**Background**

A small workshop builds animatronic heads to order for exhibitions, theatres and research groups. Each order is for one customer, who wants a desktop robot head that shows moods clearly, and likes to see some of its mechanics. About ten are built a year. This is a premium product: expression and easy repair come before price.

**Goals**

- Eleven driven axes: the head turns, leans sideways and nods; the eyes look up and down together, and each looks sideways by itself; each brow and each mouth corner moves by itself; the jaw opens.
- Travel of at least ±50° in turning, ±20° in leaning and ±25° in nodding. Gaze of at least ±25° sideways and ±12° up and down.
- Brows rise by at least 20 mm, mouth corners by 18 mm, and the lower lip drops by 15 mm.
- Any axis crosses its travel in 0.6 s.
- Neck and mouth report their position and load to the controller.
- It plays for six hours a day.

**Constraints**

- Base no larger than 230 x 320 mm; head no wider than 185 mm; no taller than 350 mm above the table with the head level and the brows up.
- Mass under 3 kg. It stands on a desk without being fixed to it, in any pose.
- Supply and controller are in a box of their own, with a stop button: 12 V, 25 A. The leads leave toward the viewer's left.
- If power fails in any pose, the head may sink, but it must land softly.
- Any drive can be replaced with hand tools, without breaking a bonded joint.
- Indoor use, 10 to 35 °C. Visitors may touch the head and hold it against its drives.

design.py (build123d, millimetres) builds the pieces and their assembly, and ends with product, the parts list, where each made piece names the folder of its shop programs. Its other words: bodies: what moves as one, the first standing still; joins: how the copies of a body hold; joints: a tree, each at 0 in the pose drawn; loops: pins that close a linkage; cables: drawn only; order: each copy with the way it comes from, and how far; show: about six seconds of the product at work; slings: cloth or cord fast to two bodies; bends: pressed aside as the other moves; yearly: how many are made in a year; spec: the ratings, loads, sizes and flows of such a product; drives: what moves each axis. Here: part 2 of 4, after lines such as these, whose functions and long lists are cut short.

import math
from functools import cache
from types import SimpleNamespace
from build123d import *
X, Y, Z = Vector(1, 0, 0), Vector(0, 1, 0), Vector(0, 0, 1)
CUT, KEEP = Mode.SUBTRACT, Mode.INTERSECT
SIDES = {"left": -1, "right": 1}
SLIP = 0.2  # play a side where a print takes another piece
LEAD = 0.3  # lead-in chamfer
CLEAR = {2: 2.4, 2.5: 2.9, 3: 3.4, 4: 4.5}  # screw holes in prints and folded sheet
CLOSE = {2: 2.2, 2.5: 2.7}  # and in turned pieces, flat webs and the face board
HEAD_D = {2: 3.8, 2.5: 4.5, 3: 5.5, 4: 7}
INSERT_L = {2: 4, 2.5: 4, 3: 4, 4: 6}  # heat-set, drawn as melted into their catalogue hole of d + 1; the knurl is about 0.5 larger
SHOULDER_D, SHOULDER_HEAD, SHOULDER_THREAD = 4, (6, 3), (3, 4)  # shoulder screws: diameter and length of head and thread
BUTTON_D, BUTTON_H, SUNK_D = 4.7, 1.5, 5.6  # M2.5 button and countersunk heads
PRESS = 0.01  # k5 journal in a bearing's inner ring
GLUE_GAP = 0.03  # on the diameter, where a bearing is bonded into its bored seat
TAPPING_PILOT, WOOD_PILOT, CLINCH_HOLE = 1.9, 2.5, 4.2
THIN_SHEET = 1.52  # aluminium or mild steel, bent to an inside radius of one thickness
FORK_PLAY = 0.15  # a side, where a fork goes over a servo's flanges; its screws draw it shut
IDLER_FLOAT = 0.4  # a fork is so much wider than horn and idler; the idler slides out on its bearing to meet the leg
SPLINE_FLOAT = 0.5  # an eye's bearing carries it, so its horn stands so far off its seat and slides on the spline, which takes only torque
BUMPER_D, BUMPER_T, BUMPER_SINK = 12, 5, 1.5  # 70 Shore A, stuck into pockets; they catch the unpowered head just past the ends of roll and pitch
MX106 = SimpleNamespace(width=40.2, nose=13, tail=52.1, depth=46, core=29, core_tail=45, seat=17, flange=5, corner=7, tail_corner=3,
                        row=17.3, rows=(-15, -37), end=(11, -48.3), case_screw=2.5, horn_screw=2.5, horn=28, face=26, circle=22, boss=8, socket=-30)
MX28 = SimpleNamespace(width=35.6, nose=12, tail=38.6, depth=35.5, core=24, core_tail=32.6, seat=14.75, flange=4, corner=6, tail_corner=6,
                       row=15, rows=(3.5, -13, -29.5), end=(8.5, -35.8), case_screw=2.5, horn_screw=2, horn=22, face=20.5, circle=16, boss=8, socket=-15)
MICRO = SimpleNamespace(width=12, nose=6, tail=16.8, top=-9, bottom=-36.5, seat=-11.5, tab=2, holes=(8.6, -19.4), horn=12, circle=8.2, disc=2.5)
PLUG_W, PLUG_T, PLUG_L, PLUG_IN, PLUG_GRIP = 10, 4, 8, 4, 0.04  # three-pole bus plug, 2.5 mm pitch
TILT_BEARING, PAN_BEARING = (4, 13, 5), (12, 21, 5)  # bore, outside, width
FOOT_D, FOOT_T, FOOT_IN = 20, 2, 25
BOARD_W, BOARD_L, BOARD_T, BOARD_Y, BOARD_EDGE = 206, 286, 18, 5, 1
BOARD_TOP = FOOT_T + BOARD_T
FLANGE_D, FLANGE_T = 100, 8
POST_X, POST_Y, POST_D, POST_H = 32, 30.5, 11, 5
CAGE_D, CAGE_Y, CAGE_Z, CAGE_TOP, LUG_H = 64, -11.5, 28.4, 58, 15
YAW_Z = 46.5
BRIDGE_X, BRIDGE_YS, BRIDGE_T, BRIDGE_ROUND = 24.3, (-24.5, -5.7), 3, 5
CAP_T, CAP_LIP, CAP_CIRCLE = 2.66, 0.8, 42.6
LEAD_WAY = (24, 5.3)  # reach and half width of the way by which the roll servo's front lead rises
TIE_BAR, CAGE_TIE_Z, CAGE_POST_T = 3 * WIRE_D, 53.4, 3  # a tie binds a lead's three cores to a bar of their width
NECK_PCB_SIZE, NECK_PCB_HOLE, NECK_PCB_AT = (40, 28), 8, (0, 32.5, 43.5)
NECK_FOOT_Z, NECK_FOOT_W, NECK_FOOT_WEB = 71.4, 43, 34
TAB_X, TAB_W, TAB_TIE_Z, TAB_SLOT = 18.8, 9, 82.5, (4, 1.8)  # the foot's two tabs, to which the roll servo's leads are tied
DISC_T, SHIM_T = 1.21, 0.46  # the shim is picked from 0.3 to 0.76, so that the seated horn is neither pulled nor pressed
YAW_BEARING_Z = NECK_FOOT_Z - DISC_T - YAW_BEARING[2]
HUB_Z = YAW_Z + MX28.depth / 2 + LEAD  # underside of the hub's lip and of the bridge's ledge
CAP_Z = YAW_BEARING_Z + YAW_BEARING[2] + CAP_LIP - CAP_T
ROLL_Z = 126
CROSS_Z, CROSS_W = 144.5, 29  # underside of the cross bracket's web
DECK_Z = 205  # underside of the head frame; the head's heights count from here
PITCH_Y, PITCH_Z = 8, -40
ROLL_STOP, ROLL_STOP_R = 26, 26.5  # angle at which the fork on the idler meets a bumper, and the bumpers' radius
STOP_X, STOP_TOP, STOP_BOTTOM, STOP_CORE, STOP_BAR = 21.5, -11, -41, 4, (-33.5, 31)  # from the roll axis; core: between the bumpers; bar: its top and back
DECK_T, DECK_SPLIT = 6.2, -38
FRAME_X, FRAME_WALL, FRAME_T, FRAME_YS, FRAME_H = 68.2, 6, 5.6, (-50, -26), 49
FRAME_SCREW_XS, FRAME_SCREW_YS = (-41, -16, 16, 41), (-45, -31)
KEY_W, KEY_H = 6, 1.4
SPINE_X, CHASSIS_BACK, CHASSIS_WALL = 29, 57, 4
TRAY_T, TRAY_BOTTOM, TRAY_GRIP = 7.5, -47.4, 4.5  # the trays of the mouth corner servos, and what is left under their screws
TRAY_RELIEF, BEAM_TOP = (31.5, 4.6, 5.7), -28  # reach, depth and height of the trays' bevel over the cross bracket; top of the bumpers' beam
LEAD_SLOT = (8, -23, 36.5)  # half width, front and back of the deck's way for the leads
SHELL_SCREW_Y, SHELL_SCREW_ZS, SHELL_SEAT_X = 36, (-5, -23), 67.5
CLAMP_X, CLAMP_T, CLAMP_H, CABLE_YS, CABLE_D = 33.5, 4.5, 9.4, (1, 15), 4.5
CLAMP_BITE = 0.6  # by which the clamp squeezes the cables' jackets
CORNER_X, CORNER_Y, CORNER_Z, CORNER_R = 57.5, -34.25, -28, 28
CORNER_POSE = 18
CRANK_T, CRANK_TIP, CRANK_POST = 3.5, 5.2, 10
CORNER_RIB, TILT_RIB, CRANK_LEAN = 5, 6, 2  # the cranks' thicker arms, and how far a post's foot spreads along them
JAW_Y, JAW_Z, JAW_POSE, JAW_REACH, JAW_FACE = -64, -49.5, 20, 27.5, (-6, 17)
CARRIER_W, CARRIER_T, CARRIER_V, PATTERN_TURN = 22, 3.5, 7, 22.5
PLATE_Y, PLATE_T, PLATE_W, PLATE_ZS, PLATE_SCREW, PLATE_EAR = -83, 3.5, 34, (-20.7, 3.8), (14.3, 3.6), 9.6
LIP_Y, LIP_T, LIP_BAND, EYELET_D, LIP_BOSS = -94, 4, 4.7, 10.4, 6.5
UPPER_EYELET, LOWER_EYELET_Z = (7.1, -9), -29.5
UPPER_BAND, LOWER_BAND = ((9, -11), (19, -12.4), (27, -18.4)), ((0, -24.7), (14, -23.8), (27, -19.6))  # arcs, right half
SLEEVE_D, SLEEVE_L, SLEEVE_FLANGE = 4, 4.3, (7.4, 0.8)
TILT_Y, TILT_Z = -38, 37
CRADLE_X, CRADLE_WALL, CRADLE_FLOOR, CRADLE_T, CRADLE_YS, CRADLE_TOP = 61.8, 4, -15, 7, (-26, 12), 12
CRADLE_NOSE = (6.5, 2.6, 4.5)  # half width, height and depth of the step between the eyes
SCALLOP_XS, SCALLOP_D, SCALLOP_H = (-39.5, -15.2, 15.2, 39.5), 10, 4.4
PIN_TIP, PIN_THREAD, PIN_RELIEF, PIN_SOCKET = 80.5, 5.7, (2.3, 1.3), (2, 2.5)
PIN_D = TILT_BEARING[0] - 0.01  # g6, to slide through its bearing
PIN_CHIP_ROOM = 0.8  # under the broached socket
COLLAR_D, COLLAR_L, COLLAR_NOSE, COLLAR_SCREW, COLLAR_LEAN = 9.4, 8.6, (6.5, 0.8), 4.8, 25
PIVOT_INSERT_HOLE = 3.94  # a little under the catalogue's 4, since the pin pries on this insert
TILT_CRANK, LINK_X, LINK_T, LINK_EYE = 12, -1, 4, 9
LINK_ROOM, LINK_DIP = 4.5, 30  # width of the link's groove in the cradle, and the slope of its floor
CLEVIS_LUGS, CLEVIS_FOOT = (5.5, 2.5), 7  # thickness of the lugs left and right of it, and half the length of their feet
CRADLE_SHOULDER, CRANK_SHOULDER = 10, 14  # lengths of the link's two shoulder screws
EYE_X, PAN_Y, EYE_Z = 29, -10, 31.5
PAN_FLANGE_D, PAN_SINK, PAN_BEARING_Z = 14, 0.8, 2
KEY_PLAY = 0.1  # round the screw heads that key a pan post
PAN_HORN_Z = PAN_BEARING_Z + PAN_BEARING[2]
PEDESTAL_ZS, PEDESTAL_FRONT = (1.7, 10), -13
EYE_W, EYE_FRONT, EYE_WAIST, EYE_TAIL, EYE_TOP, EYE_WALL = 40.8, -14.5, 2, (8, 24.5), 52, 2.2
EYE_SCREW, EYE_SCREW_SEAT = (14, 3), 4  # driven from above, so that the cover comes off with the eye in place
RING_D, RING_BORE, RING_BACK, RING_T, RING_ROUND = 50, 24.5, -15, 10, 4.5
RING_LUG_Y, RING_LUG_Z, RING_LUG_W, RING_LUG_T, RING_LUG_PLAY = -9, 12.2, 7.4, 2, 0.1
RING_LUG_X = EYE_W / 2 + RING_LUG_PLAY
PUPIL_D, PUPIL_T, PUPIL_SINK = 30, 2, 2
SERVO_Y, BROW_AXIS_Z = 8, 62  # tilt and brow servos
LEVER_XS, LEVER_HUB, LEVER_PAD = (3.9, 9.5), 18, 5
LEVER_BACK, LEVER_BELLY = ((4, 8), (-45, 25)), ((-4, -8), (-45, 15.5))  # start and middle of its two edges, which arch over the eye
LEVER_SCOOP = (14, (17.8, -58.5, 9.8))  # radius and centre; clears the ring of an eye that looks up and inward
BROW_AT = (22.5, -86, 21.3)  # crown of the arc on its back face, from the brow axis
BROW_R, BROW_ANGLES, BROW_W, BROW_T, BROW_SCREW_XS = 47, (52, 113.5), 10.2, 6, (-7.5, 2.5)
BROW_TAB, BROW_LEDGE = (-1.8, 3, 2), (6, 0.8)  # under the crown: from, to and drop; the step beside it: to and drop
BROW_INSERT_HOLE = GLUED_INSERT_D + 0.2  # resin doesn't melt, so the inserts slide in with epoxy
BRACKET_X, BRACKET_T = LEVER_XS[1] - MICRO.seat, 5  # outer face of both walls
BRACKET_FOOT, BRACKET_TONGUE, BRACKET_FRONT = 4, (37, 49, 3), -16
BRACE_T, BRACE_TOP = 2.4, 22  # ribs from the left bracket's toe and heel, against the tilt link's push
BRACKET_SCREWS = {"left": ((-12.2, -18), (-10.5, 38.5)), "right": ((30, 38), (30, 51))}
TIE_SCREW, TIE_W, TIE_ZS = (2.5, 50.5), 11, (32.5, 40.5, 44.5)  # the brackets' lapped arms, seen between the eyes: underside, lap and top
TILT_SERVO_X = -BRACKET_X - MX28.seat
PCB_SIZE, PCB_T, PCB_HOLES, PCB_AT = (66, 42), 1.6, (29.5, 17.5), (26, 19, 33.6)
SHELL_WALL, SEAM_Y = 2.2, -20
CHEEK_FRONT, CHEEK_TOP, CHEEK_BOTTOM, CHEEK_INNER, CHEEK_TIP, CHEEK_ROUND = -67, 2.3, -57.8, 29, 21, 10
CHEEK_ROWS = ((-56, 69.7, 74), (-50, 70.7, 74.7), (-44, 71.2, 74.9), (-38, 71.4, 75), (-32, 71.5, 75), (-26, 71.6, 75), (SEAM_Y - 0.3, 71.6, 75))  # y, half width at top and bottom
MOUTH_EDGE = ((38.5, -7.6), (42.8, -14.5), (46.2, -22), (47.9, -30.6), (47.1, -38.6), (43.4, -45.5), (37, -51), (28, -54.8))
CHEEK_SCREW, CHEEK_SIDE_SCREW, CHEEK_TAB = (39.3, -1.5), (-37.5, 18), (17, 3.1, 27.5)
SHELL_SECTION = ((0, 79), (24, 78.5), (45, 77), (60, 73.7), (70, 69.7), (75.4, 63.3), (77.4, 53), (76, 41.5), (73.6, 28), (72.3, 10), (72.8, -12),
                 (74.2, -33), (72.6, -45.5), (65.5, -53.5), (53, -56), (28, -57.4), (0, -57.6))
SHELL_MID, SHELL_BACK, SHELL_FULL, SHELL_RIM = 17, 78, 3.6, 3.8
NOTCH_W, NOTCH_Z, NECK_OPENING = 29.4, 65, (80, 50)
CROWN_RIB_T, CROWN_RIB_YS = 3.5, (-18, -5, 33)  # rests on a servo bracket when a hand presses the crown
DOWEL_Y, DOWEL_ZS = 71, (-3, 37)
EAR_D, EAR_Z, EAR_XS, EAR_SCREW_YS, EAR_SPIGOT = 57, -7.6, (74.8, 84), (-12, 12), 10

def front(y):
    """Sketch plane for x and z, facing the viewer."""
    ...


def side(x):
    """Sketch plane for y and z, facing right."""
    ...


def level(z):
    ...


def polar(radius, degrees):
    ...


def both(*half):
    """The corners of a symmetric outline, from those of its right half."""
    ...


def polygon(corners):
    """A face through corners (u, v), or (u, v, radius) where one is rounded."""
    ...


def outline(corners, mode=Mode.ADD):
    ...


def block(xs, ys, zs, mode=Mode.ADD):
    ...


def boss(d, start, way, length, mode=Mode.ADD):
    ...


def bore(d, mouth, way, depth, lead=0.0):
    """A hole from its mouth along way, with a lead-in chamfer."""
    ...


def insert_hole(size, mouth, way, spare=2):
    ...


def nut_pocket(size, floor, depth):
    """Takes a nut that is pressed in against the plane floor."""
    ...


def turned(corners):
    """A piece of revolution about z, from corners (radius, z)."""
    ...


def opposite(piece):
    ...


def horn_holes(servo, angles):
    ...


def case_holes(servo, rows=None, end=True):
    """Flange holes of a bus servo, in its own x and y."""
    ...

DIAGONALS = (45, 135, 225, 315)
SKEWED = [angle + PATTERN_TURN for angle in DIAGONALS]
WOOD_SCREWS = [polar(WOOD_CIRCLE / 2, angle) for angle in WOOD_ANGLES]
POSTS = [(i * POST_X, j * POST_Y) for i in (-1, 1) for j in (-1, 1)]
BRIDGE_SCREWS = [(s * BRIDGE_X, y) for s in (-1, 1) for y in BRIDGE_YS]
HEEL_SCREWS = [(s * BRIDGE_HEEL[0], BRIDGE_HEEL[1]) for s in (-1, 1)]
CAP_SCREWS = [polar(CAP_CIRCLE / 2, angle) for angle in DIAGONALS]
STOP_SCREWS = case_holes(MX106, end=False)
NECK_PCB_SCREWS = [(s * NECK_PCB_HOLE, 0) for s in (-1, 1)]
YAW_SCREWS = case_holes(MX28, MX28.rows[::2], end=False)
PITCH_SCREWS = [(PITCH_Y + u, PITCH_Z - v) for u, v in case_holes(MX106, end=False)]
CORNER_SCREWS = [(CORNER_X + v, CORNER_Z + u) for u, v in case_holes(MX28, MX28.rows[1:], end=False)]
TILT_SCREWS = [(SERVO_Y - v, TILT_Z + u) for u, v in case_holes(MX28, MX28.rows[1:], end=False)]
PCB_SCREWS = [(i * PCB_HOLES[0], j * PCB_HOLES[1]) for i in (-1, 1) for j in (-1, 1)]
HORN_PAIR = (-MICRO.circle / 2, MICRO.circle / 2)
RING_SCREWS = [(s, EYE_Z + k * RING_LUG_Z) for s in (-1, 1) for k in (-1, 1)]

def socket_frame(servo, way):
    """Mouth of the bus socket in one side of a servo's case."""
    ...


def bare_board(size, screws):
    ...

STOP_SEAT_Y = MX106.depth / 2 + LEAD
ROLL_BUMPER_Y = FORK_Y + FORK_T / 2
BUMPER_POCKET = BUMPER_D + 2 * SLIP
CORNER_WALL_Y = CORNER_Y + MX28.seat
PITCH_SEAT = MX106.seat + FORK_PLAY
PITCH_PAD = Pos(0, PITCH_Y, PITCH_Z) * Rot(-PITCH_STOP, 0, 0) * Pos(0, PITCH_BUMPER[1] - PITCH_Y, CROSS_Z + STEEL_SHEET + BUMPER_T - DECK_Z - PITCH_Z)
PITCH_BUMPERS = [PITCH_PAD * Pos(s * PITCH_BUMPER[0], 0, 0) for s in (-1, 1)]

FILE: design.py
def make_chassis():
    """Carries the pitch and mouth corner servos, the servo brackets and the rear shells."""
    back, core, lug = CORNER_WALL_Y + TRAY_T, MX106.core / 2 + LEAD, (SHELL_SCREW_Y - 6, SHELL_SCREW_Y + 6)
    outer, half, seat = CORNER_X + MX28.rows[1] + 4.5, MX28.core / 2 + LEAD, PITCH_SEAT
    post_end, head = PITCH_Z - MX106.rows[0] - 4, HEAD_D[2.5] / 2 + 0.45
    with BuildPart() as part:
        with BuildSketch():
            outline(both((outer, DECK_SPLIT + SLIP, 3), (outer, back), (SPINE_X, back), (SPINE_X, lug[0], 3), (SHELL_SEAT_X, lug[0]), (SHELL_SEAT_X, lug[1]),
                         (36, lug[1], 3), (36, CHASSIS_BACK, 4)))
        extrude(amount=-DECK_T)
        block((-SPINE_X, SPINE_X), (back, lug[0] + 4), (-CLAMP_H, 0))
        block((0, CLAMP_X), (CABLE_YS[0] - 6, CABLE_YS[1] + 6), (-CLAMP_H, 0))
        for s in (-1, 1):
            with BuildSketch(front(back)):  # tray for a corner servo, closed behind its cover
                outline([(s * u, *rest) for u, *rest in [(seat, 0), (outer, 0), (outer, TRAY_BOTTOM, 2), (seat + 0.8, TRAY_BOTTOM), (seat, TRAY_BOTTOM + 0.8)]])
            extrude(amount=TRAY_T)
            block((s * seat, s * outer), (DECK_SPLIT + 3, back), (CORNER_Z + MX28.width / 2 + LEAD, 0))
            block((s * (CORNER_X - MX28.core_tail - LEAD), s * outer), (CORNER_WALL_Y, CORNER_Y + MX28.depth / 2 + LEAD), (CORNER_Z - half, CORNER_Z + half), CUT)
            for y0, y1 in ((back, PITCH_Y - core), (PITCH_Y + core, PITCH_Y + core + 9)):  # posts for the pitch servo, with a lead-in
                with BuildSketch(front(y1)):
                    outline([(s * u, v) for u, v in [(seat, 0), (seat + CHASSIS_WALL, 0), (seat + CHASSIS_WALL, post_end), (seat + 0.8, post_end), (seat, post_end + 0.8)]])
                extrude(amount=y1 - y0)
            with BuildSketch(side(s * seat)):  # the front post runs out as a rib on the tray
                outline([(back, post_end + 0.8), (PITCH_Y - core, post_end + 0.8), (PITCH_Y - core, post_end), (back, TRAY_BOTTOM + 2)])
            extrude(amount=s * CHASSIS_WALL)
            with BuildSketch(front(lug[1])):  # lug for a rear shell
                low = SHELL_SCREW_ZS[1] - 5
                outline([(s * u, *rest) for u, *rest in [(SHELL_SEAT_X, 0), (SHELL_SEAT_X, low, 2), (SHELL_SEAT_X - 8, low, 2), (SHELL_SEAT_X - 8, -14), (SHELL_SEAT_X - 16, -DECK_T), (SHELL_SEAT_X - 16, 0)]])
            extrude(amount=lug[1] - lug[0])
        with BuildSketch(side(0)):  # a beam between the trays holds the pitch bumpers
            fore, aft = ((PITCH_PAD * Pos(0, k * (BUMPER_POCKET / 2 + 1.6), -BUMPER_SINK)).position for k in (-1, 1))
            rear = PITCH_Y - MX106.width / 2 - 0.5
            outline([(fore.Y, fore.Z), (aft.Y, aft.Z), (rear, aft.Z + 1), (rear, BEAM_TOP), (CORNER_WALL_Y - 2, BEAM_TOP, 3)])
        extrude(amount=seat, both=True)
        for place in PITCH_BUMPERS:
            bore(BUMPER_POCKET, place.position, -Plane(place).z_dir, BUMPER_T)
        with BuildSketch(side(0)):  # clears the cross bracket while they give
            span, deep, high = TRAY_RELIEF
            outline([(back - deep, TRAY_BOTTOM), (back + deep, TRAY_BOTTOM), (back + deep, TRAY_BOTTOM + 2 * high)])
        extrude(amount=span, both=True, mode=CUT)
        with BuildSketch():  # the pitch servo's tail and the leads rise through the deck
            reach, (slot, y0, y1) = MX106.width / 2 + LEAD, LEAD_SLOT
            outline(both((slot, y0, 3), (slot, PITCH_Y - reach), (seat, PITCH_Y - reach), (seat, PITCH_Y - core), (MX106.depth / 2 + LEAD, PITCH_Y - core),
                         (MX106.depth / 2 + LEAD, PITCH_Y + core), (seat, PITCH_Y + core), (seat, PITCH_Y + reach), (slot, PITCH_Y + reach), (slot, y1, 3)))
        extrude(amount=-CLAMP_H, mode=CUT)
        block((-KEY_W / 2 - SLIP, KEY_W / 2 + SLIP), (DECK_SPLIT, FRAME_YS[1] + SLIP), (-KEY_H - SLIP, 0), CUT)
        for x in FRAME_SCREW_XS:
            insert_hole(4, (x, FRAME_SCREW_YS[1], 0), -Z)
        for name, s in SIDES.items():
            for y, z in PITCH_SCREWS:
                bore(CLEAR[2.5], (s * seat, y, z), X * s, CHASSIS_WALL)
                if z > -CLAMP_H:  # the upper heads lie in notches that are open to the deck's top
                    block((s * (seat + CHASSIS_WALL), s * CLAMP_X), (y - head, y + head), (z - head, 0), CUT)
            for x, z in CORNER_SCREWS:
                bore(CLEAR[MX28.case_screw], (s * x, back, z), -Y, TRAY_T)
                bore(BUTTON_D + 0.4, (s * x, back, z), -Y, TRAY_T - TRAY_GRIP)
            for z in SHELL_SCREW_ZS:
                insert_hole(3, (s * SHELL_SEAT_X, SHELL_SCREW_Y, z), X * -s, 2.4)
            for x, y in BRACKET_SCREWS[name]:
                insert_hole(3, (x, y, 0), -Z, 6)
            block((s * (BRACKET_X + SLIP), s * (BRACKET_X - BRACKET_T - SLIP)), (BRACKET_TONGUE[0] - SLIP, BRACKET_TONGUE[1] + SLIP), (-DECK_T, 0), CUT)
        for y in CABLE_YS:
            bore(CABLE_D, (CLAMP_X, y, 0), -Z, CLAMP_H)
        insert_hole(3, (CLAMP_X, sum(CABLE_YS) / 2, -CLAMP_H / 2), -X)
    return part.part


def make_cable_clamp():
    """Grips the two thick cables against the chassis; origin at its screw."""
    half = (CABLE_YS[1] - CABLE_YS[0]) / 2
    with BuildPart() as part:
        with BuildSketch():
            outline([(0, -half - 6), (CLAMP_T, -half - 6, 2), (CLAMP_T, half + 6, 2), (0, half + 6)])
            with Locations((-CLAMP_BITE, -half), (-CLAMP_BITE, half)):
                Circle(CABLE_D / 2, mode=CUT)
        extrude(amount=CLAMP_H / 2, both=True)
        bore(CLEAR[3], (CLAMP_T, 0, 0), -X, CLAMP_T, LEAD)
    return part.part


def make_face_bar():
    """Carries the jaw servo, the lip plate and the cheeks' front screws."""
    cheek = CHEEK_FRONT + SHELL_WALL
    with BuildPart() as part:
        with BuildSketch():
            outline(both((18, PLATE_Y), (18, cheek + 2, 3), (CHEEK_SCREW[0] + 7.5, cheek + 2, 2), (CHEEK_SCREW[0] + 7.5, DECK_SPLIT - SLIP, 2)))
        extrude(amount=-DECK_T)
        for s in (-1, 1):
            boss(PLATE_EAR - 0.4, (s * PLATE_SCREW[0], PLATE_Y, PLATE_SCREW[1]), Y, 11)
            block((s * (PLATE_SCREW[0] - 4.2), s * 18), (PLATE_Y, PLATE_Y + 11), (0, 2.4))
            boss(9, (s * CHEEK_SCREW[0], cheek, CHEEK_SCREW[1]), Y, 11)
            insert_hole(4, (s * PLATE_SCREW[0], PLATE_Y, PLATE_SCREW[1]), Y)
            insert_hole(4, (s * CHEEK_SCREW[0], cheek, CHEEK_SCREW[1]), Y)
        block((-KEY_W / 2 - SLIP, KEY_W / 2 + SLIP), (FRAME_YS[0] - SLIP, DECK_SPLIT), (-KEY_H - SLIP, 0), CUT)
        for x in FRAME_SCREW_XS:
            insert_hole(4, (x, FRAME_SCREW_YS[0], 0), -Z)
        for x, y in horn_holes(MX28, SKEWED):
            bore(CLEAR[2.5], (x, JAW_Y + y, 0), -Z, DECK_T, LEAD)
    return part.part


def make_head_frame():
    inner, (y0, y1) = FRAME_X - FRAME_WALL, FRAME_YS
    with BuildPart() as part:
        with BuildSketch(front(y1)):
            outline(both((KEY_W / 2, -KEY_H), (KEY_W / 2, 0), (FRAME_X, 0, 7), (FRAME_X, FRAME_H, 2.5), (inner, FRAME_H, 1), (inner, FRAME_T, 7)))
        extrude(amount=y1 - y0)
        with BuildSketch(side(0)):
            outline([(y0, -KEY_H), (y1, -KEY_H), (y1, FRAME_H - 6), (y1 - 6, FRAME_H + 1), (y0, FRAME_H + 1, 8)])
        extrude(amount=FRAME_X, both=True, mode=KEEP)
        for x in FRAME_SCREW_XS:
            for y in FRAME_SCREW_YS:
                bore(CLEAR[4], (x, y, FRAME_T), -Z, FRAME_T, LEAD)
        for s in (-1, 1):
            bore(TILT_BEARING[1] + GLUE_GAP, (s * FRAME_X, TILT_Y, TILT_Z), X * -s, TILT_BEARING[2], LEAD)
            bore(TILT_BEARING[1] - 2.6, (s * FRAME_X, TILT_Y, TILT_Z), X * -s, FRAME_WALL)
            insert_hole(4, (s * FRAME_X, *CHEEK_SIDE_SCREW), X * -s, 0)
            block((s * (EYE_X - 4.5), s * (EYE_X + 4.5)), (y0 + 1.8, y1), (FRAME_T - 1.4, FRAME_T), CUT)  # clears an eye's bolt
    return part.part


def servo_bracket_wall(corners):
    """Wall in y and z: it arches over the pitch servo, with a leg in front, a tongue for the chassis behind, and a slot for a brow servo."""
    t0, t1, depth = BRACKET_TONGUE
    top, near, far = BROW_AXIS_Z + MICRO.width / 2, SERVO_Y - MICRO.nose - SLIP, SERVO_Y + MICRO.tail + SLIP
    floor, leg = BROW_AXIS_Z - MICRO.width / 2 - SLIP, PITCH_Y - MX106.width / 2 - 0.5
    with BuildSketch() as wall:
        outline([*corners, (BRACKET_FRONT, 0), (leg, 0), (leg, 12.4, 1), (30, 12.4, 3), (30, 0), (t0, 0), (t0 + LEAD, -depth), (t1 - LEAD, -depth), (t1, 0), (CHASSIS_BACK - 1, 0), (CHASSIS_BACK - 1, floor - 2, 4),
                 (far + 8, top, 2), (far + 0.6, top), (far, top - 0.6), (far, floor), (near, floor), (near, top - 0.6), (near - 0.6, top), (near - 7, top, 2)])
        with Locations(*[(SERVO_Y - y, BROW_AXIS_Z) for y in MICRO.holes]):
            Circle(TAPPING_PILOT / 2, mode=CUT)
    return wall.face()


def make_left_servo_bracket():
    """Holds the eye tilt servo and the left brow servo."""
    half, ((toe_x, toe_y), (heel_x, _)) = MX28.core / 2 + LEAD, BRACKET_SCREWS["left"]
    (tie_x, tie_y), (low, lap, top) = TIE_SCREW, TIE_ZS
    leg, heel = PITCH_Y - MX106.width / 2 - 0.5, 32
    with BuildPart() as part:
        extrude(side(-BRACKET_X) * servo_bracket_wall([(-9.5, 56, 4), (-9.5, 32, 6), (BRACKET_FRONT, 20, 6)]), BRACKET_T, dir=X)
        with BuildSketch(side(-BRACKET_X)):
            outline([(SERVO_Y - MX28.nose - LEAD, TILT_Z - half, 2), (SERVO_Y + MX28.core_tail + LEAD, TILT_Z - half, 2),
                     (SERVO_Y + MX28.core_tail + LEAD, TILT_Z + half, 2), (SERVO_Y - MX28.nose - LEAD, TILT_Z + half, 2)])
            with Locations(*TILT_SCREWS):
                Circle(CLEAR[MX28.case_screw] / 2)
        extrude(amount=BRACKET_T, mode=CUT)
        block((-BRACKET_X, heel_x + 5), (heel, CHASSIS_BACK - 1), (0, BRACKET_FOOT))
        block((-BRACKET_X, toe_x + 4.2), (toe_y - 4.2, leg), (0, BRACKET_FOOT))
        with BuildSketch(side(-BRACKET_X)):  # gusset on the toe
            outline([(toe_y - 4.2, BRACKET_FOOT), (BRACKET_FRONT, BRACKET_FOOT), (BRACKET_FRONT, BRACKET_FOOT + 4)])
        extrude(amount=BRACKET_T)
        for x, y in ((toe_x + 4.2, leg), (heel_x + 5, heel + BRACE_T)):
            with BuildSketch(front(y)):
                outline([(BRACKET_T - BRACKET_X, BRACKET_FOOT), (x, BRACKET_FOOT), (BRACKET_T - BRACKET_X, BRACE_TOP)])
            extrude(amount=BRACE_T)
        for x, y in BRACKET_SCREWS["left"]:
            bore(CLEAR[3], (x, y, BRACKET_FOOT), -Z, BRACKET_FOOT, LEAD)
        with BuildSketch(front(tie_y + TIE_W / 2)):
            step = tie_x - TIE_W / 2 - SLIP
            outline([(-BRACKET_X, low), (tie_x + TIE_W / 2, low), (tie_x + TIE_W / 2, lap), (step, lap), (step, top), (-BRACKET_X, top)])
        extrude(amount=TIE_W)
        insert_hole(4, (tie_x, tie_y, lap), -Z)
    return part.part


def make_right_servo_bracket():
    """Holds the right brow servo and the face board."""
    (tie_x, tie_y), (low, lap, top) = TIE_SCREW, TIE_ZS
    with BuildPart() as part:
        extrude(side(BRACKET_X) * servo_bracket_wall([(BRACKET_FRONT, 56, 4)]), BRACKET_T, dir=-X)
        with BuildSketch(side(BRACKET_X)):
            with Locations(PCB_AT[1:]):
                RectangleRounded(48, 26, 5)
        extrude(amount=-BRACKET_T, mode=CUT)
        block((BRACKET_X, BRACKET_SCREWS["right"][0][0] + 5), (32, CHASSIS_BACK - 1), (0, BRACKET_FOOT))
        for x, y in BRACKET_SCREWS["right"]:
            bore(CLEAR[3], (x, y, BRACKET_FOOT), -Z, BRACKET_FOOT, LEAD)
        with BuildSketch(front(tie_y + TIE_W / 2)):
            step = tie_x + TIE_W / 2 + SLIP
            outline([(BRACKET_X, low), (step, low), (step, lap), (tie_x - TIE_W / 2, lap), (tie_x - TIE_W / 2, top), (BRACKET_X, top)])
        extrude(amount=TIE_W)
        bore(CLEAR[4], (tie_x, tie_y, top), -Z, top - lap, LEAD)
        for u, v in PCB_SCREWS:
            boss(7, (BRACKET_X, PCB_AT[1] + u, PCB_AT[2] + v), X, PCB_AT[0] - BRACKET_X)
            insert_hole(2.5, (PCB_AT[0], PCB_AT[1] + u, PCB_AT[2] + v), -X)
    return part.part


def make_face_board():
    """Keyed inlets, fused bus sockets, 6 V converter and pulse controller."""
    return bare_board(PCB_SIZE, PCB_SCREWS)


# ---------------------------------------------------------------- mouth

def crank(radius, height, rib):
    """Sits on an MX-28 horn (boss 8, four M2 on 16) and carries a post."""
    with BuildPart() as part:
        with BuildSketch():
            hub, tip = MX28.horn / 2, CRANK_TIP
            flank = math.degrees(math.acos((hub - tip) / radius))
            (a, b), (c, d) = polar(hub, flank), polar(tip, flank)
            with BuildLine():
                ThreePointArc((a, b), (-hub, 0), (a, -b))
                Line((a, -b), (radius + c, -d))
                ThreePointArc((radius + c, -d), (radius + tip, 0), (radius + c, d))
                Line((radius + c, d), (a, b))
            make_face()
        extrude(amount=CRANK_T + rib)
        block((-hub, 1.5), (-hub, hub), (CRANK_T, height), CUT)
        with BuildSketch(level(CRANK_T + rib)):
            with Locations((radius - CRANK_LEAN / 2, 0)):
                Ellipse(tip + CRANK_LEAN / 2 - 0.1, tip - 0.1)
        with BuildSketch(level(height)):
            with Locations((radius, 0)):
                Circle(CRANK_POST / 2)
        loft()
        bore(MX28.boss + 2 * SLIP, (0, 0, 0), Z, CRANK_T + rib, LEAD)
        for x, y in horn_holes(MX28, DIAGONALS):
            bore(CLEAR[2], (x, y, 0), Z, CRANK_T)
            bore(HEAD_D[2] + 0.6, (x, y, CRANK_T), Z, height)
    return part.part


CORNER_POST_H = CORNER_Y - MX28.face - LIP_Y
TILT_POST_H = LINK_X - TILT_SERVO_X - MX28.face
CRANK_NUT_Z = TILT_POST_H + LINK_ROOM - CRANK_SHOULDER


def make_corner_crank():
    with BuildPart() as part:
        add(crank(CORNER_R, CORNER_POST_H, CORNER_RIB))
        insert_hole(2, (CORNER_R, 0, CORNER_POST_H), -Z)
    return part.part


def make_tilt_crank():
    """The link's shoulder screw goes through its post, into a nut that the horn's rim shuts in."""
    with BuildPart() as part:
        add(crank(TILT_CRANK, TILT_POST_H, TILT_RIB))
        bore(SHOULDER_D, (TILT_CRANK, 0, TILT_POST_H), -Z, TILT_POST_H)
        nut_pocket(SHOULDER_THREAD[0], Plane((TILT_CRANK, 0, CRANK_NUT_Z), x_dir=X, z_dir=-Z), CRANK_NUT_Z)
    return part.part


def make_lip_plate():
    """Origin on its back face, at the height of the frame's underside."""
    with BuildPart() as part:
        with BuildSketch(front(0)) as plate:
            outline(both((PLATE_W / 2, PLATE_ZS[0], 5), (PLATE_W / 2, PLATE_ZS[1])))
            with Locations(*[(s * PLATE_SCREW[0], PLATE_SCREW[1]) for s in (-1, 1)]):
                Circle(PLATE_EAR / 2)
            fillet(plate.vertices().sort_by_distance((0, PLATE_ZS[1], 0))[:2], 2)  # the ears blend into the top edge
        extrude(amount=PLATE_T)
        chamfer(part.faces().sort_by(Axis.Y)[0].edges(), 0.6)
        for s in (-1, 1):
            boss(LIP_BOSS + 0.5, (s * UPPER_EYELET[0], 0, UPPER_EYELET[1]), -Y, PLATE_Y - LIP_Y)
            insert_hole(2, (s * UPPER_EYELET[0], LIP_Y - PLATE_Y, UPPER_EYELET[1]), Y)
            bore(CLEAR[4], (s * PLATE_SCREW[0], 0, PLATE_SCREW[1]), -Y, PLATE_T)
    return part.part


JAW_ARM = Pos(0, JAW_Y, JAW_Z) * Rot(90 - JAW_POSE, 0, 0)  # z runs out along the arm
CARRIER_AT = JAW_ARM * Pos(0, CARRIER_V, JAW_REACH)


def make_lip_carrier():
    seat = Plane(CARRIER_AT.inverse() * Pos(0, LIP_Y, LOWER_EYELET_Z) * Rot(90, 0, 0))  # the lower eyelet stands upright when the jaw is shut
    with BuildPart() as part:
        with BuildSketch():
            RectangleRounded(CARRIER_W, CARRIER_W, 5)
        extrude(amount=CARRIER_T)
        chamfer(part.faces().sort_by(Axis.Z)[-1].edges(), 0.6)
        boss(LIP_BOSS, seat.origin, -seat.z_dir, 6.3)
        insert_hole(2, seat.origin, -seat.z_dir, 1)
        for x, y in horn_holes(MX28, SKEWED):
            bore(CLEAR[2], (x, y, 0), Z, CARRIER_T)
    return part.part


CORNER_EYELET = Vector(CORNER_X, CORNER_Z) + Vector(*polar(CORNER_R, 180 - CORNER_POSE))


def make_lip():
    """Five eyelets on one soft loop, symmetric; x to the right, y up from the upper eyelets."""
    x, z = UPPER_EYELET
    with BuildPart() as part:
        with BuildSketch():
            with Locations((0, -z)):
                for points in (UPPER_BAND, LOWER_BAND, ((-x, z), (0, z - 0.4), (x, z))):
                    add(Face(Wire([Edge.make_three_point_arc(*points)]).offset_2d(LIP_BAND / 2)))
            with Locations((x, 0), CORNER_EYELET - Y * z, (0, LOWER_EYELET_Z - z)):
                Circle(EYELET_D / 2)
                Circle(SLEEVE_D / 2 + 0.1, mode=CUT)
            split(bisect_by=Plane.YZ)
            mirror(about=Plane.YZ)
        extrude(amount=LIP_T)
    return part.part


def make_sleeve():
    """An eyelet turns on it; an M2 screw clamps it."""
    r, flange, top = SLEEVE_D / 2, SLEEVE_FLANGE[0] / 2, SLEEVE_L + SLEEVE_FLANGE[1]
    return turned([(CLOSE[2] / 2, 0), (r - SLIP, 0), (r, SLIP), (r, SLEEVE_L), (flange, SLEEVE_L), (flange, top), (CLOSE[2] / 2, top)])


# ---------------------------------------------------------------- eyes

CLEVIS_X = LINK_X + LINK_ROOM + CLEVIS_LUGS[1]
CRADLE_NUT_X = CLEVIS_X - CRADLE_SHOULDER


def make_eye_cradle():
    inner, (y0, y1), bottom = CRADLE_X - CRADLE_WALL, CRADLE_YS, CRADLE_FLOOR - CRADLE_T
    with BuildPart() as part:
        with BuildSketch(front(y1)):
            outline(both((CRADLE_X, bottom, 8), (CRADLE_X, CRADLE_TOP, 1), (inner, CRADLE_TOP, 1), (inner, CRADLE_FLOOR, 6)))
        extrude(amount=y1 - y0)
        with BuildSketch(side(0)):
            outline([(y0, bottom), (y1, bottom), (y1, CRADLE_TOP + 0.5, 8), (-3, CRADLE_TOP + 0.5, 6), (y0, CRADLE_FLOOR + 3.5, 3)])
        extrude(amount=CRADLE_X, both=True, mode=KEEP)
        with BuildSketch(front(y0)):  # scallops over the frame's screws
            for x in SCALLOP_XS:
                outline([(x - SCALLOP_D / 2 - 1.5, bottom), (x + SCALLOP_D / 2 + 1.5, bottom), (x + 2.6, bottom + SCALLOP_H, 3.5), (x - 2.6, bottom + SCALLOP_H, 3.5)])
        extrude(amount=-12, mode=CUT)
        with BuildSketch(front(y0)):
            half, rise, depth = CRADLE_NOSE
            outline(both((half + 2, CRADLE_FLOOR), (half, CRADLE_FLOOR + 1), (half, CRADLE_FLOOR + rise, 0.8)))
        extrude(amount=-depth)
        with BuildSketch(side(CLEVIS_X)):  # clevis and groove for the tilt link
            outline(both((CLEVIS_FOOT, CRADLE_FLOOR), (LINK_EYE / 2, LINK_EYE / 2 - TILT_CRANK, 4)))
        extrude(amount=LINK_X - CLEVIS_LUGS[0] - CLEVIS_X)
        with BuildSketch(side(LINK_X)):
            low = -TILT_CRANK - LINK_EYE / 2 - 0.5
            u, v = polar(7, -LINK_DIP)
            outline([(-CLEVIS_FOOT - 1, 0), (-CLEVIS_FOOT - 1, CRADLE_FLOOR), (-3, low), (2, low), (2 + u, low + v), (2 + u, bottom), (y1, bottom), (y1, 0)])
        extrude(amount=LINK_ROOM, mode=CUT)
        bore(SHOULDER_D, (CLEVIS_X, 0, -TILT_CRANK), -X, CRADLE_SHOULDER)
        nut_pocket(SHOULDER_THREAD[0], Plane((CRADLE_NUT_X, 0, -TILT_CRANK), x_dir=Y, z_dir=-X), CLEVIS_LUGS[0])
        bore(SHOULDER_HEAD[0] + 2 * LEAD, (CLEVIS_X, 0, -TILT_CRANK), X, CRADLE_SHOULDER + SHOULDER_THREAD[1] + SHOULDER_HEAD[1] + 1)  # way in for the screw's head
        bore(5, (CRADLE_X, 0, -TILT_CRANK), -X, 12)  # drill and key reach the clevis through it
        for s in (-1, 1):
            x = s * EYE_X
            bore(PAN_FLANGE_D + 2 * SLIP, (x, PAN_Y, CRADLE_FLOOR), -Z, PAN_SINK, LEAD)
            with BuildSketch(level(CRADLE_FLOOR)):  # keys the heads of the pan post's screws
                with Locations((x, PAN_Y)):
                    SlotCenterToCenter(MICRO.circle, HEAD_D[2] + KEY_PLAY)
            extrude(amount=-PAN_SINK - 2.4, mode=CUT)
            bore(CLEAR[4], (x, PAN_Y, bottom), Z, CRADLE_T)
            boss(9, (s * CRADLE_X, 0, 0), X * -s, PIN_THREAD)
            bore(PIVOT_INSERT_HOLE, (s * CRADLE_X, 0, 0), X * -s, PIN_THREAD)
    return part.part


PIN_L = PIN_TIP - CRADLE_X


def make_pivot_pin():
    """Screws into the cradle from outside, through its bearing; origin at the shoulder."""
    r, (neck, relief), (socket, depth) = PIN_D / 2, PIN_RELIEF, PIN_SOCKET
    with BuildPart() as part:
        add(turned([(0, -PIN_THREAD), (1.1, -PIN_THREAD), (1.5, 0.4 - PIN_THREAD), (1.5, -relief), (neck / 2, -relief), (neck / 2, 0), (r, 0), (r, PIN_L - 0.5), (r - 0.5, PIN_L), (0, PIN_L)]))
        with BuildSketch(level(PIN_L)):
            RegularPolygon(socket / 2, 6, major_radius=False)
        extrude(amount=-depth, mode=CUT)
        bore(socket - 0.05, (0, 0, PIN_L), -Z, depth + PIN_CHIP_ROOM)
    return part.part


COLLAR_BORE = TILT_BEARING[0] + 0.03


def make_pivot_collar():
    r, nose, hole = COLLAR_D / 2, COLLAR_NOSE[0] / 2, COLLAR_BORE / 2
    with BuildPart() as part:
        add(turned([(hole, 0), (nose, 0), (nose, COLLAR_NOSE[1]), (r - LEAD, COLLAR_NOSE[1]), (r, COLLAR_NOSE[1] + LEAD), (r, COLLAR_L - LEAD), (r - LEAD, COLLAR_L), (hole, COLLAR_L)]))
        bore(2.5, (r, 0, COLLAR_SCREW), -X, COLLAR_D)
    return part.part


def make_pan_post():
    """Carries an eye's bearing and holds its servo's horn still; origin under the flange, which alone is seen."""
    r, flange, step, top = (PAN_BEARING[0] + PRESS) / 2, PAN_FLANGE_D / 2, PAN_SINK + PAN_BEARING_Z, PAN_SINK + PAN_HORN_Z
    with BuildPart() as part:
        add(turned([(2, 0), (flange, 0), (flange, step), (r, step), (r, top - LEAD), (r - LEAD, top), (2, top)]))
        for x in HORN_PAIR:
            bore(CLOSE[2], (x, 0, 0), Z, top)
    return part.part


def eye_plan(*nose):
    return both(*nose, (EYE_W / 2, EYE_WAIST, 8), (*EYE_TAIL, 4))


EYE_ROOM_X = 13.5
PAN_SERVO_Z = PAN_HORN_Z + SPLINE_FLOAT


def make_eye_pedestal():
    low, top = PEDESTAL_ZS
    seat, lip = PAN_SERVO_Z - MICRO.seat, PAN_BEARING[1] / 2 - 0.4
    with BuildPart() as part:
        with BuildSketch(level(low)):
            outline(eye_plan((EYE_W / 2, PEDESTAL_FRONT)))
        extrude(amount=top - low)
        chamfer(part.faces().sort_by(Axis.Y)[0].edges(), 0.4)
        block((-EYE_ROOM_X + SLIP, EYE_ROOM_X - SLIP), (EYE_FRONT + EYE_WALL + SLIP, -7), (top, top + 1.6))  # pilot for the eye body
        for ys in ((EYE_FRONT + EYE_WALL + SLIP, -MICRO.nose - LEAD), (MICRO.tail + SLIP, EYE_TAIL[1] - EYE_WALL - SLIP)):  # servo posts
            block((-5, 5), ys, (top, seat))
        bore(PAN_BEARING[1] + GLUE_GAP, (0, 0, low), Z, PAN_HORN_Z - low, LEAD)
        add(Solid.make_cone(lip, MICRO.horn / 2 + 1.2, 2.4, Plane((0, 0, PAN_HORN_Z))), mode=CUT)
        bore(MICRO.horn + 2.4, (0, 0, low), Z, top - low)
        add(Solid.make_cone(MICRO.horn / 2 + 1.2, MICRO.horn / 2, 1.2, Plane((0, 0, top))), mode=CUT)
        for y in MICRO.holes:
            bore(TAPPING_PILOT, (0, -y, seat), -Z, 6)
        for s in (-1, 1):
            insert_hole(2, (s * EYE_SCREW[0], EYE_SCREW[1], top), -Z)
    return part.part

def make_eye_body():
    """Covers the pan servo and carries the ring."""
    low = PEDESTAL_ZS[1]
    with BuildPart() as part:
        with BuildSketch(level(low)):
            outline(eye_plan((EYE_W / 2 - 0.8, EYE_FRONT), (EYE_W / 2, EYE_FRONT + 0.8)))  # leads the ring's lugs in
        extrude(amount=EYE_TOP - low)
        with BuildSketch(front(0)):
            outline(both((EYE_W / 2, low, 3.5), (EYE_W / 2, EYE_TOP, 6)))
        extrude(amount=EYE_W, both=True, mode=KEEP)
        with BuildSketch(level(low)):
            outline(both((EYE_ROOM_X, EYE_FRONT + EYE_WALL), (EYE_ROOM_X, -5), (10, -1.5), (10, 12), (6.7, EYE_TAIL[1] - EYE_WALL)))
        extrude(amount=EYE_TOP - EYE_WALL - low, mode=CUT)
        block((-2, 2), (0, EYE_TAIL[1]), (low, EYE_TOP - 8), CUT)  # slot for the servo's lead
        for s, z in RING_SCREWS:
            insert_hole(3, (s * EYE_W / 2, RING_LUG_Y, z), X * -s, 1)
        for s in (-1, 1):
            bore(CLEAR[2], (s * EYE_SCREW[0], EYE_SCREW[1], low), Z, EYE_SCREW_SEAT)
            bore(HEAD_D[2] + 0.6, (s * EYE_SCREW[0], EYE_SCREW[1], low + EYE_SCREW_SEAT), Z, EYE_TOP)
    return part.part


def make_eye_ring():
    """Origin at the centre of its back face."""
    r, pupil = RING_D / 2, PUPIL_D / 2
    with BuildPart() as part:
        with BuildSketch():
            outline([(RING_BORE / 2, PUPIL_SINK - RING_T), (RING_BORE / 2, -RING_T, 0.6), (r, -RING_T, RING_ROUND), (r, 0), (r - 2.6, 0), (r - 2.6, -6, 2), (pupil + 2, -6, 2),
                     (pupil + 2, 0), (pupil + 0.5, 0), (pupil, -0.5), (pupil, PUPIL_SINK - RING_T)])
        revolve(axis=Axis.Y)
        for s, z in RING_SCREWS:
            y = RING_LUG_Y - RING_BACK
            with BuildSketch(side(s * RING_LUG_X)):
                with Locations(((y - 0.4) / 2, z - EYE_Z)):
                    SlotCenterToCenter(y + 0.4, RING_LUG_W)
                with Locations((y, z - EYE_Z)):
                    Circle(CLEAR[3] / 2, mode=CUT)
            extrude(amount=s * RING_LUG_T)
    return part.part


def make_pupil():
    with BuildPart() as part:
        boss(PUPIL_D - 0.3, (0, 0, 0), Z, PUPIL_T)
    return part.part


LINK_L, LINK_BORE = SERVO_Y - TILT_Y, SHOULDER_D + 0.1


def make_tilt_link():
    with BuildPart() as part:
        with BuildSketch():
            with Locations((LINK_L / 2, 0)):
                Rectangle(LINK_L, 6)
            with Locations((0, 0), (LINK_L, 0)):
                Circle(LINK_EYE / 2)
                Circle(LINK_BORE / 2, mode=CUT)
        extrude(amount=LINK_T)
    return part.part


# ---------------------------------------------------------------- brows

@cache
def make_right_brow_lever():
    """Origin on the brow axis, midway between the eyes."""
    (x0, x1), (x, y, z) = LEVER_XS, BROW_AT
    with BuildPart() as part:
        with BuildSketch(side(x0)):
            with BuildLine():
                back, belly = ThreePointArc(*LEVER_BACK, (y, z + 2.8)), ThreePointArc(*LEVER_BELLY, (y, z - 3.6))
                Line(back @ 0, belly @ 0)
                Line(back @ 1, belly @ 1)
            make_face()
        extrude(amount=x1 - x0)
        with Locations(LEVER_SCOOP[1]):
            Sphere(LEVER_SCOOP[0], mode=CUT)
        boss(LEVER_HUB, (x0, 0, 0), X, x1 - x0 + 0.8)
        block((x0, x + BROW_SCREW_XS[1] + 3.5), (y, y + LEVER_PAD), (z - 3.6, z + 2.8))
        bore(MICRO.horn + 2 * SLIP, (x1, 0, 0), X, 0.8)
        for v in HORN_PAIR:
            bore(CLEAR[2], (x0, 0, v), X, x1 - x0)
        for u in BROW_SCREW_XS:
            bore(CLEAR[2], (x + u, y, z - 0.4), Y, LEVER_PAD)
    return part.part


def make_left_brow_lever():
    return opposite(make_right_brow_lever())


@cache
def make_right_brow():
    """Origin at the crown of its centre line, on the back face."""
    with BuildPart() as part:
        with BuildSketch(front(0)) as band:
            with Locations((0, -BROW_R)):
                Circle(BROW_R + BROW_W / 2)
                Circle(BROW_R - BROW_W / 2, mode=CUT)
            outline([(0, -BROW_R), *[(u, v - BROW_R) for u, v in (polar(2 * BROW_R, angle) for angle in BROW_ANGLES)]], KEEP)
            fillet(band.vertices(), 4.2)
        extrude(amount=BROW_T)
        fillet(part.faces().sort_by(Axis.Y)[0].edges(), 2.2)
        block(BROW_TAB[:2], (-2.4, 0), (-BROW_W / 2 - BROW_TAB[2], 0))
        block((BROW_TAB[1], BROW_LEDGE[0]), (-2.4, 0), (-BROW_W / 2 - BROW_LEDGE[1], 0))
        for u in BROW_SCREW_XS:
            bore(BROW_INSERT_HOLE, (u, 0, -0.4), -Y, INSERT_L[2] + 0.6)
    return part.part


def make_left_brow():
    return opposite(make_right_brow())


# ---------------------------------------------------------------- shells; origin as the head's

def cheek_body(wall):
    """The cheek's outer form, or the room inside it: a rounded front edge, then sides that flare toward the ear."""
    y0, top0, low0 = CHEEK_ROWS[0]
    rows = [(y0 - (y0 - CHEEK_FRONT - wall) * u, top0, low0, CHEEK_ROUND - (CHEEK_ROUND - wall) * v) for u, v in (polar(1, a) for a in range(0, 90, 18))]
    rows += [(y, top, low, wall) for y, top, low in CHEEK_ROWS]
    if wall:
        rows[-1] = (SEAM_Y + 1, *rows[-1][1:])
    top = CHEEK_TOP + bool(wall)
    return Solid.make_loft([(front(y) * polygon([(15 - wall, top), (upper - inset, top), (lower - inset, CHEEK_BOTTOM + 2.6 + inset, 19 - inset),
                                                 (15 - wall, CHEEK_BOTTOM - 0.8 + inset)])).outer_wire() for y, upper, lower, inset in rows])


@cache
def make_right_cheek():
    (y, z), (tab_w, tab_t, tab_top), edge = CHEEK_SIDE_SCREW, CHEEK_TAB, MOUTH_EDGE[0][1]
    r = (CHEEK_TOP - edge) / 2
    with BuildPart() as part:
        add(cheek_body(0))
        add(cheek_body(SHELL_WALL), mode=CUT)
        with BuildSketch(front(CHEEK_FRONT - 1)):  # room for the mouth corner
            with BuildLine():
                Spline(*MOUTH_EDGE)
                Polyline(MOUTH_EDGE[-1], (0, MOUTH_EDGE[-1][1]), (0, CHEEK_TOP + 1), (CHEEK_TIP + r, CHEEK_TOP + 1), (CHEEK_TIP + r, CHEEK_TOP))
                ThreePointArc((CHEEK_TIP + r, CHEEK_TOP), (CHEEK_TIP, CHEEK_TOP - r), (CHEEK_TIP + r, edge))
                Line((CHEEK_TIP + r, edge), MOUTH_EDGE[0])
            make_face()
        extrude(amount=-16, mode=CUT)
        block((0, CHEEK_INNER), (CHEEK_FRONT - 1, SEAM_Y), (CHEEK_BOTTOM - 5, CHEEK_BOTTOM + 20), CUT)
        with BuildSketch(level(CHEEK_BOTTOM - 2)):  # a land on the lower tip for the nozzle
            outline([(CHEEK_INNER - 1, CHEEK_FRONT + 3.5), (CHEEK_INNER + 14, CHEEK_FRONT - 0.3), (CHEEK_INNER - 1, CHEEK_FRONT - 0.3)])
        extrude(amount=16, mode=CUT)
        with BuildSketch(side(FRAME_X)):
            outline([(y - tab_w / 2, -5), (y + tab_w / 2, -5), (y + tab_w / 2, tab_top, 8), (y - tab_w / 2, tab_top, 8)])
        extrude(amount=tab_t)
        bore(CLEAR[4], (FRAME_X, y, z), X, tab_t)
        bore(CLEAR[4], (CHEEK_SCREW[0], CHEEK_FRONT - 1, CHEEK_SCREW[1]), Y, SHELL_WALL + 2)
    return part.part


def make_left_cheek():
    return opposite(make_right_cheek())


def shell_section(y, size, inset):
    """The rear shells' outline at y, drawn in toward the middle by size and set in by inset."""
    points = [Vector(x, z) for x, z in [*SHELL_SECTION, *[(-x, z) for x, z in SHELL_SECTION[-2:0:-1]]]]
    inward = [(b - a).normalized().cross(Z) for a, b in zip([points[-1], *points], [*points[1:], points[0]])]
    middle = Vector(0, SHELL_MID)
    moved = [middle + (p - middle) * size + n * inset for p, n in zip(points, inward)]
    start = len(SHELL_SECTION) + 5  # the seam of the surface lies in the half that is cut away
    return front(y) * Wire([Edge.make_spline(moved[start:] + moved[:start], periodic=True, parameters=list(range(len(moved) + 1)))])


def shell_body(wall):
    """A full dome from the seam back to a small flat crown."""
    rows = [(SEAM_Y - bool(wall), 1.0), (SEAM_Y / 2, 1.0)]
    for angle in (0, 3, 8, 16, 26, 38, 51, 64, 76):
        u, v = polar(1, angle)
        rows.append(((SHELL_BACK - wall) * v ** (2 / SHELL_FULL), u ** (2 / SHELL_FULL)))
    return Solid.make_loft([shell_section(y, size, wall) for y, size in rows])


SHELL_PAD_X, SHELL_BOSS_T = EAR_XS[0] - 4.6, 2.6


@cache
def make_right_rear_shell():
    with BuildPart() as part:
        bead = Solid.extrude(Face(shell_section(SEAM_Y - 2, 1, -2), [shell_section(SEAM_Y - 2, 1, SHELL_RIM)]), Y * 5) & Solid.make_box(200, 20, 100, Plane((-100, SEAM_Y - 10, 0)))
        room = shell_body(SHELL_WALL).cut(bead)
        room = room.cut(*[Solid.make_cylinder(5.5, 12, Plane((SHELL_SEAT_X, SHELL_SCREW_Y, z), z_dir=X)) for z in SHELL_SCREW_ZS])
        room = room.cut(*[Solid.make_box(18, 14, 9, Plane((-9, DOWEL_Y - 4.5, z - 4.5))) for z in DOWEL_ZS])
        (y0, y1, y2), rest = CROWN_RIB_YS, BROW_AXIS_Z + MICRO.width / 2 + LEAD
        rib = side(BRACKET_X - (BRACKET_T + CROWN_RIB_T) / 2) * polygon([(y0, rest + 15), (y0, rest + 8), (y1, rest), (y2, rest), (y2, rest + 15)])
        room = room.cut(Solid.extrude(rib, X * CROWN_RIB_T))
        add(shell_body(0))
        add(room, mode=CUT)
        block((-100, 0), (SEAM_Y - 5, SHELL_BACK + 5), (-100, 100), CUT)
        with BuildSketch(side(SHELL_PAD_X)):  # pad for the ear
            with Locations((0, EAR_Z)):
                Circle(EAR_D / 2 - 1)
            outline([(SEAM_Y + 0.6, -50), (50, -50), (50, 50), (SEAM_Y + 0.6, 50)], KEEP)
        extrude(amount=EAR_XS[0] - SHELL_PAD_X)
        with BuildSketch(level(NOTCH_Z)):  # notch for the brow levers
            outline([(-1, SEAM_Y - 1), (NOTCH_W / 2 + 4, SEAM_Y - 1), (NOTCH_W / 2, SEAM_Y + 3, 4), (NOTCH_W / 2, SHELL_BACK), (-1, SHELL_BACK)])
        extrude(amount=30, mode=CUT)
        with BuildSketch(level(PITCH_Z)):
            outline([(-1, SEAM_Y - 1), (NECK_OPENING[0] / 2, SEAM_Y - 1), (NECK_OPENING[0] / 2, NECK_OPENING[1], 18), (-1, NECK_OPENING[1])])
        extrude(amount=-30, mode=CUT)
        bore(EAR_SPIGOT + 2 * SLIP, (EAR_XS[0], 0, EAR_Z), -X, 6, LEAD)
        for y in EAR_SCREW_YS:
            bore(CLEAR[3], (EAR_XS[0], y, EAR_Z), -X, 6)
        for z in SHELL_SCREW_ZS:
            bore(CLEAR[3], (SHELL_SEAT_X, SHELL_SCREW_Y, z), X, 12)
            bore(HEAD_D[3] + 0.7, (SHELL_SEAT_X + SHELL_BOSS_T, SHELL_SCREW_Y, z), X, 12)
        for z in DOWEL_ZS:
            bore(3.3, (0, DOWEL_Y, z), X, 7, LEAD)
    return part.part


def make_left_rear_shell():
    return opposite(make_right_rear_shell())


def make_ear():
    """Origin on the shell's pad, z outward."""
    r, h = EAR_D / 2, EAR_XS[1] - EAR_XS[0]
    with BuildPart() as part:
        add(turned([(0, h), (r - 1.2, h), (r, h - 1.2, 1.5), (r, 0), (r - 2.4, 0), (r - 2.4, h - 2), (EAR_SPIGOT / 2, h - 2), (EAR_SPIGOT / 2, -2.6), (EAR_SPIGOT / 2 - 0.4, -3), (0, -3)]))
        block((1.2 - r, r - 1.2), (-1.2, 1.2), (0, h - 1))
        for x in EAR_SCREW_YS:
            boss(8.4, (x, 0, 0), Z, h - 1)
            insert_hole(3, (x, 0, 0), Z)
    return part.part


# ---------------------------------------------------------------- layout

PLACES, BODIES, JOINS, WAYS = {}, {"base": []}, [], {}
HEAD = Pos(0, 0, DECK_Z)


def at(point, z=Z, x=None):
    """A place at point whose own z runs along z."""
    return Plane(point, x_dir=x, z_dir=z).location


def put(piece, body, *places):
    """Lists copies of a piece on a body, and gives their names."""
    names = []
    for place in places:
        PLACES.setdefault(piece, []).append(place)
        names.append(f"{piece}-{len(PLACES[piece])}")
        WAYS[names[-1]] = Plane(place).z_dir
    BODIES.setdefault(body, []).extend(names)
    return names


def join(how, host, copies):
    JOINS.extend([copy, host[0], how] for copy in copies)
    return copies


def inserts(size, body, host, *places):
    return join("press", host, put(f"Insert M{size}", body, *places))


def bearing(name, inner_body, shaft, outer_body, housing, place):
    """Bonded into its housing, and pressed onto the shaft if one is named."""
    inner = put(f"{name} bearing inner ring", inner_body, place)
    return (join("press", shaft, inner) if shaft else inner) + join("glue", housing, put(f"{name} bearing outer ring", outer_body, place))


def servo(kind, case_body, horn_body, place, turn=0, lift=0):
    return put(f"{kind} case", case_body, place) + put(f"{kind} horn", horn_body, place * Pos(0, 0, lift) * Rot(0, 0, turn))


def idler(kind, body, place):
    return put(f"{kind} idler", body, place * Rot(0, 180, 0) * Pos(0, 0, IDLER_FLOAT))


def plugs(kind, body, case, place, *ways):
    return join("press", case, put("Bus plug", body, *[place * socket_frame(kind, way).location * Pos(0, 0, -PLUG_IN) for way in ways]))


def pinned(body, host, place):
    """An insert, a sleeve and its screw."""
    return inserts(2, body, host, place), put("Sleeve", body, place) + put("Screw M2x8", body, place * Pos(0, 0, SLEEVE_L + SLEEVE_FLANGE[1]))


def shouldered(length, body, host, head):
    """A nut in its pocket, and the shoulder screw that seats on it."""
    return join("press", host, put("Nut M3", body, head * Pos(0, 0, -length) * Rot(180, 0, 0))), put(f"Shoulder screw {SHOULDER_D}x{length}", body, head)


def move(copies, way=None, travel=60):
    """One step of the assembly."""
    copies = [copies] if isinstance(copies, str) else copies
    return [{"put": copies, "from": [round(v, 4) for v in way], "travel": travel} if way is not None else {"put": copies}]


def drive(*lots, travel=25, sign=1):
    """Steps for screws, inserts and the like, each along its own axis; those that come from one side go in together."""
    steps = []
    for lot in lots:
        ways = {}
        for copy in lot:
            ways.setdefault(tuple(round(sign * v, 4) for v in WAYS[copy]), []).append(copy)
        steps += [step for way, copies in ways.items() for step in move(copies, way, travel)]
    return steps


def group(name, steps, way, travel=60):
    return [{"group": name, "steps": steps}, *move("@" + name, way, travel)]


def point(place):
    return [round(v, 3) for v in place.position]


# Base
YAW = Pos(0, 0, YAW_Z)
board = put("Board", "base", Pos(0, 0, BOARD_TOP))
feet = join("glue", board, put("Rubber foot", "base", *[Pos(i * (BOARD_W / 2 - FOOT_IN), BOARD_Y + j * (BOARD_L / 2 - FOOT_IN), FOOT_T) for i in (-1, 1) for j in (-1, 1)]))
flange = put("Base flange", "base", Pos(0, 0, BOARD_TOP))
flange_inserts = inserts(3, "base", flange, *[Pos(x, y, BOARD_TOP + FLANGE_T + POST_H) for x, y in POSTS])
wood_screws = put("Wood screw", "base", *[Pos(x, y, BOARD_TOP + FLANGE_T) for x, y in WOOD_SCREWS])
cage = put("Base cage", "base", Pos(0, 0, CAGE_Z))
NECK_PCB = at(NECK_PCB_AT, Y, -X)
cage_inserts = (inserts(4, "base", cage, *[Pos(x, y, CAGE_TOP) for x, y in BRIDGE_SCREWS + HEEL_SCREWS])
                + inserts(2.5, "base", cage, *[NECK_PCB * Pos(x, y, 0) for x, y in NECK_PCB_SCREWS]))
neck_pcb = put("Neck board", "base", NECK_PCB)
neck_pcb_screws = put("Screw M2.5x6", "base", *[NECK_PCB * Pos(x, y, PCB_T) for x, y in NECK_PCB_SCREWS])
cage_screws = put("Black screw M3x20", "base", *[Pos(x, y, BOARD_TOP + FLANGE_T + POST_H + LUG_H) for x, y in POSTS])
yaw_servo = servo("MX-28", "base", "neck", YAW)
yaw_plug = plugs(MX28, "base", yaw_servo, YAW, -1)
yaw_screws = put("Screw M2.5x8", "base", *[at((x, y, CAGE_Z), -Z) for x, y in YAW_SCREWS])
cage_tie = join("tie", cage, put("Cage tie", "base", at((LEAD_WAY[0], MX28.socket, CAGE_TIE_Z), Z, -X)))
shim = put("Horn shim", "neck", YAW * Pos(0, 0, MX28.face))
bridge = put("Bearing bridge", "base", Pos(0, 0, CAGE_TOP))
bridge_screws = put("Screw M4x10", "base", *[Pos(x, y, CAGE_TOP + BRIDGE_T) for x, y in BRIDGE_SCREWS + HEEL_SCREWS])
hub = put("Yaw hub", "neck", Pos(0, 0, HUB_Z))
yaw_bearing = join("press", hub, put("Yaw bearing inner ring", "neck", Pos(0, 0, YAW_BEARING_Z))) + put("Yaw bearing outer ring", "base", Pos(0, 0, YAW_BEARING_Z))
cap = put("Bearing cap", "base", Pos(0, 0, CAP_Z))
cap_screws = put("Sunk screw M2.5x8", "base", *[Pos(x, y, CAP_Z + CAP_T) for x, y in CAP_SCREWS])
order = (move(board) + move(feet, -Z, 10) + group("flange", move(flange) + drive(flange_inserts), Z) + drive(wood_screws)
         + group("cage", move(cage) + drive(cage_inserts) + move(yaw_servo, Z) + drive(yaw_screws), Z) + drive(cage_screws, yaw_plug, neck_pcb, neck_pcb_screws, shim)
         + group("bridge", move(bridge) + group("hub", move(hub) + move(yaw_bearing, Z, 15), Z, 15), Z) + drive(bridge_screws, cap, cap_screws))  # the horn centres the bridge

# Neck
ROLL = at((0, 0, ROLL_Z), -Y, X)
clamp_disc = put("Clamp disc", "neck", Pos(0, 0, NECK_FOOT_Z - DISC_T))
neck_foot = put("Neck foot", "neck", Pos(0, 0, NECK_FOOT_Z))
hub_screws = put("Screw M2x8", "neck", *[Pos(x, y, NECK_FOOT_Z + THIN_SHEET) for x, y in horn_holes(MX28, DIAGONALS)])
foot_ties = join("tie", neck_foot, put("Foot tie", "neck", *[at((s * (TAB_X + THIN_SHEET), 0, TAB_TIE_Z), Y, X * s) for s in (-1, 1)]))
roll_servo = servo("MX-106", "neck", "cross", ROLL)
roll_idler = idler("MX-106", "cross", ROLL)
roll_plugs = plugs(MX106, "neck", roll_servo, ROLL, -1, 1)
foot_screws = put("Screw M2.5x8", "neck", *[ROLL * at((x, y, s * (MX106.seat + FORK_PLAY + THIN_SHEET)), Z * s) for s in (-1, 1) for x, y in case_holes(MX106, ())])
cross = put("Cross bracket", "cross", Pos(0, 0, CROSS_Z))
STOP = Pos(0, 0, ROLL_Z)
roll_stop, roll_fork = put("Roll stop", "neck", STOP), put("Roll fork", "cross", STOP)
roll_bumpers = join("glue", roll_stop, put("Bumper", "neck", *[STOP * at((s * STOP_CORE / 2, ROLL_BUMPER_Y, -ROLL_STOP_R), X * -s) for s in (-1, 1)]))
stop_screws = put("Screw M2.5x12", "neck", *[STOP * at((x, STOP_SEAT_Y, z), Y) for x, z in STOP_SCREWS])
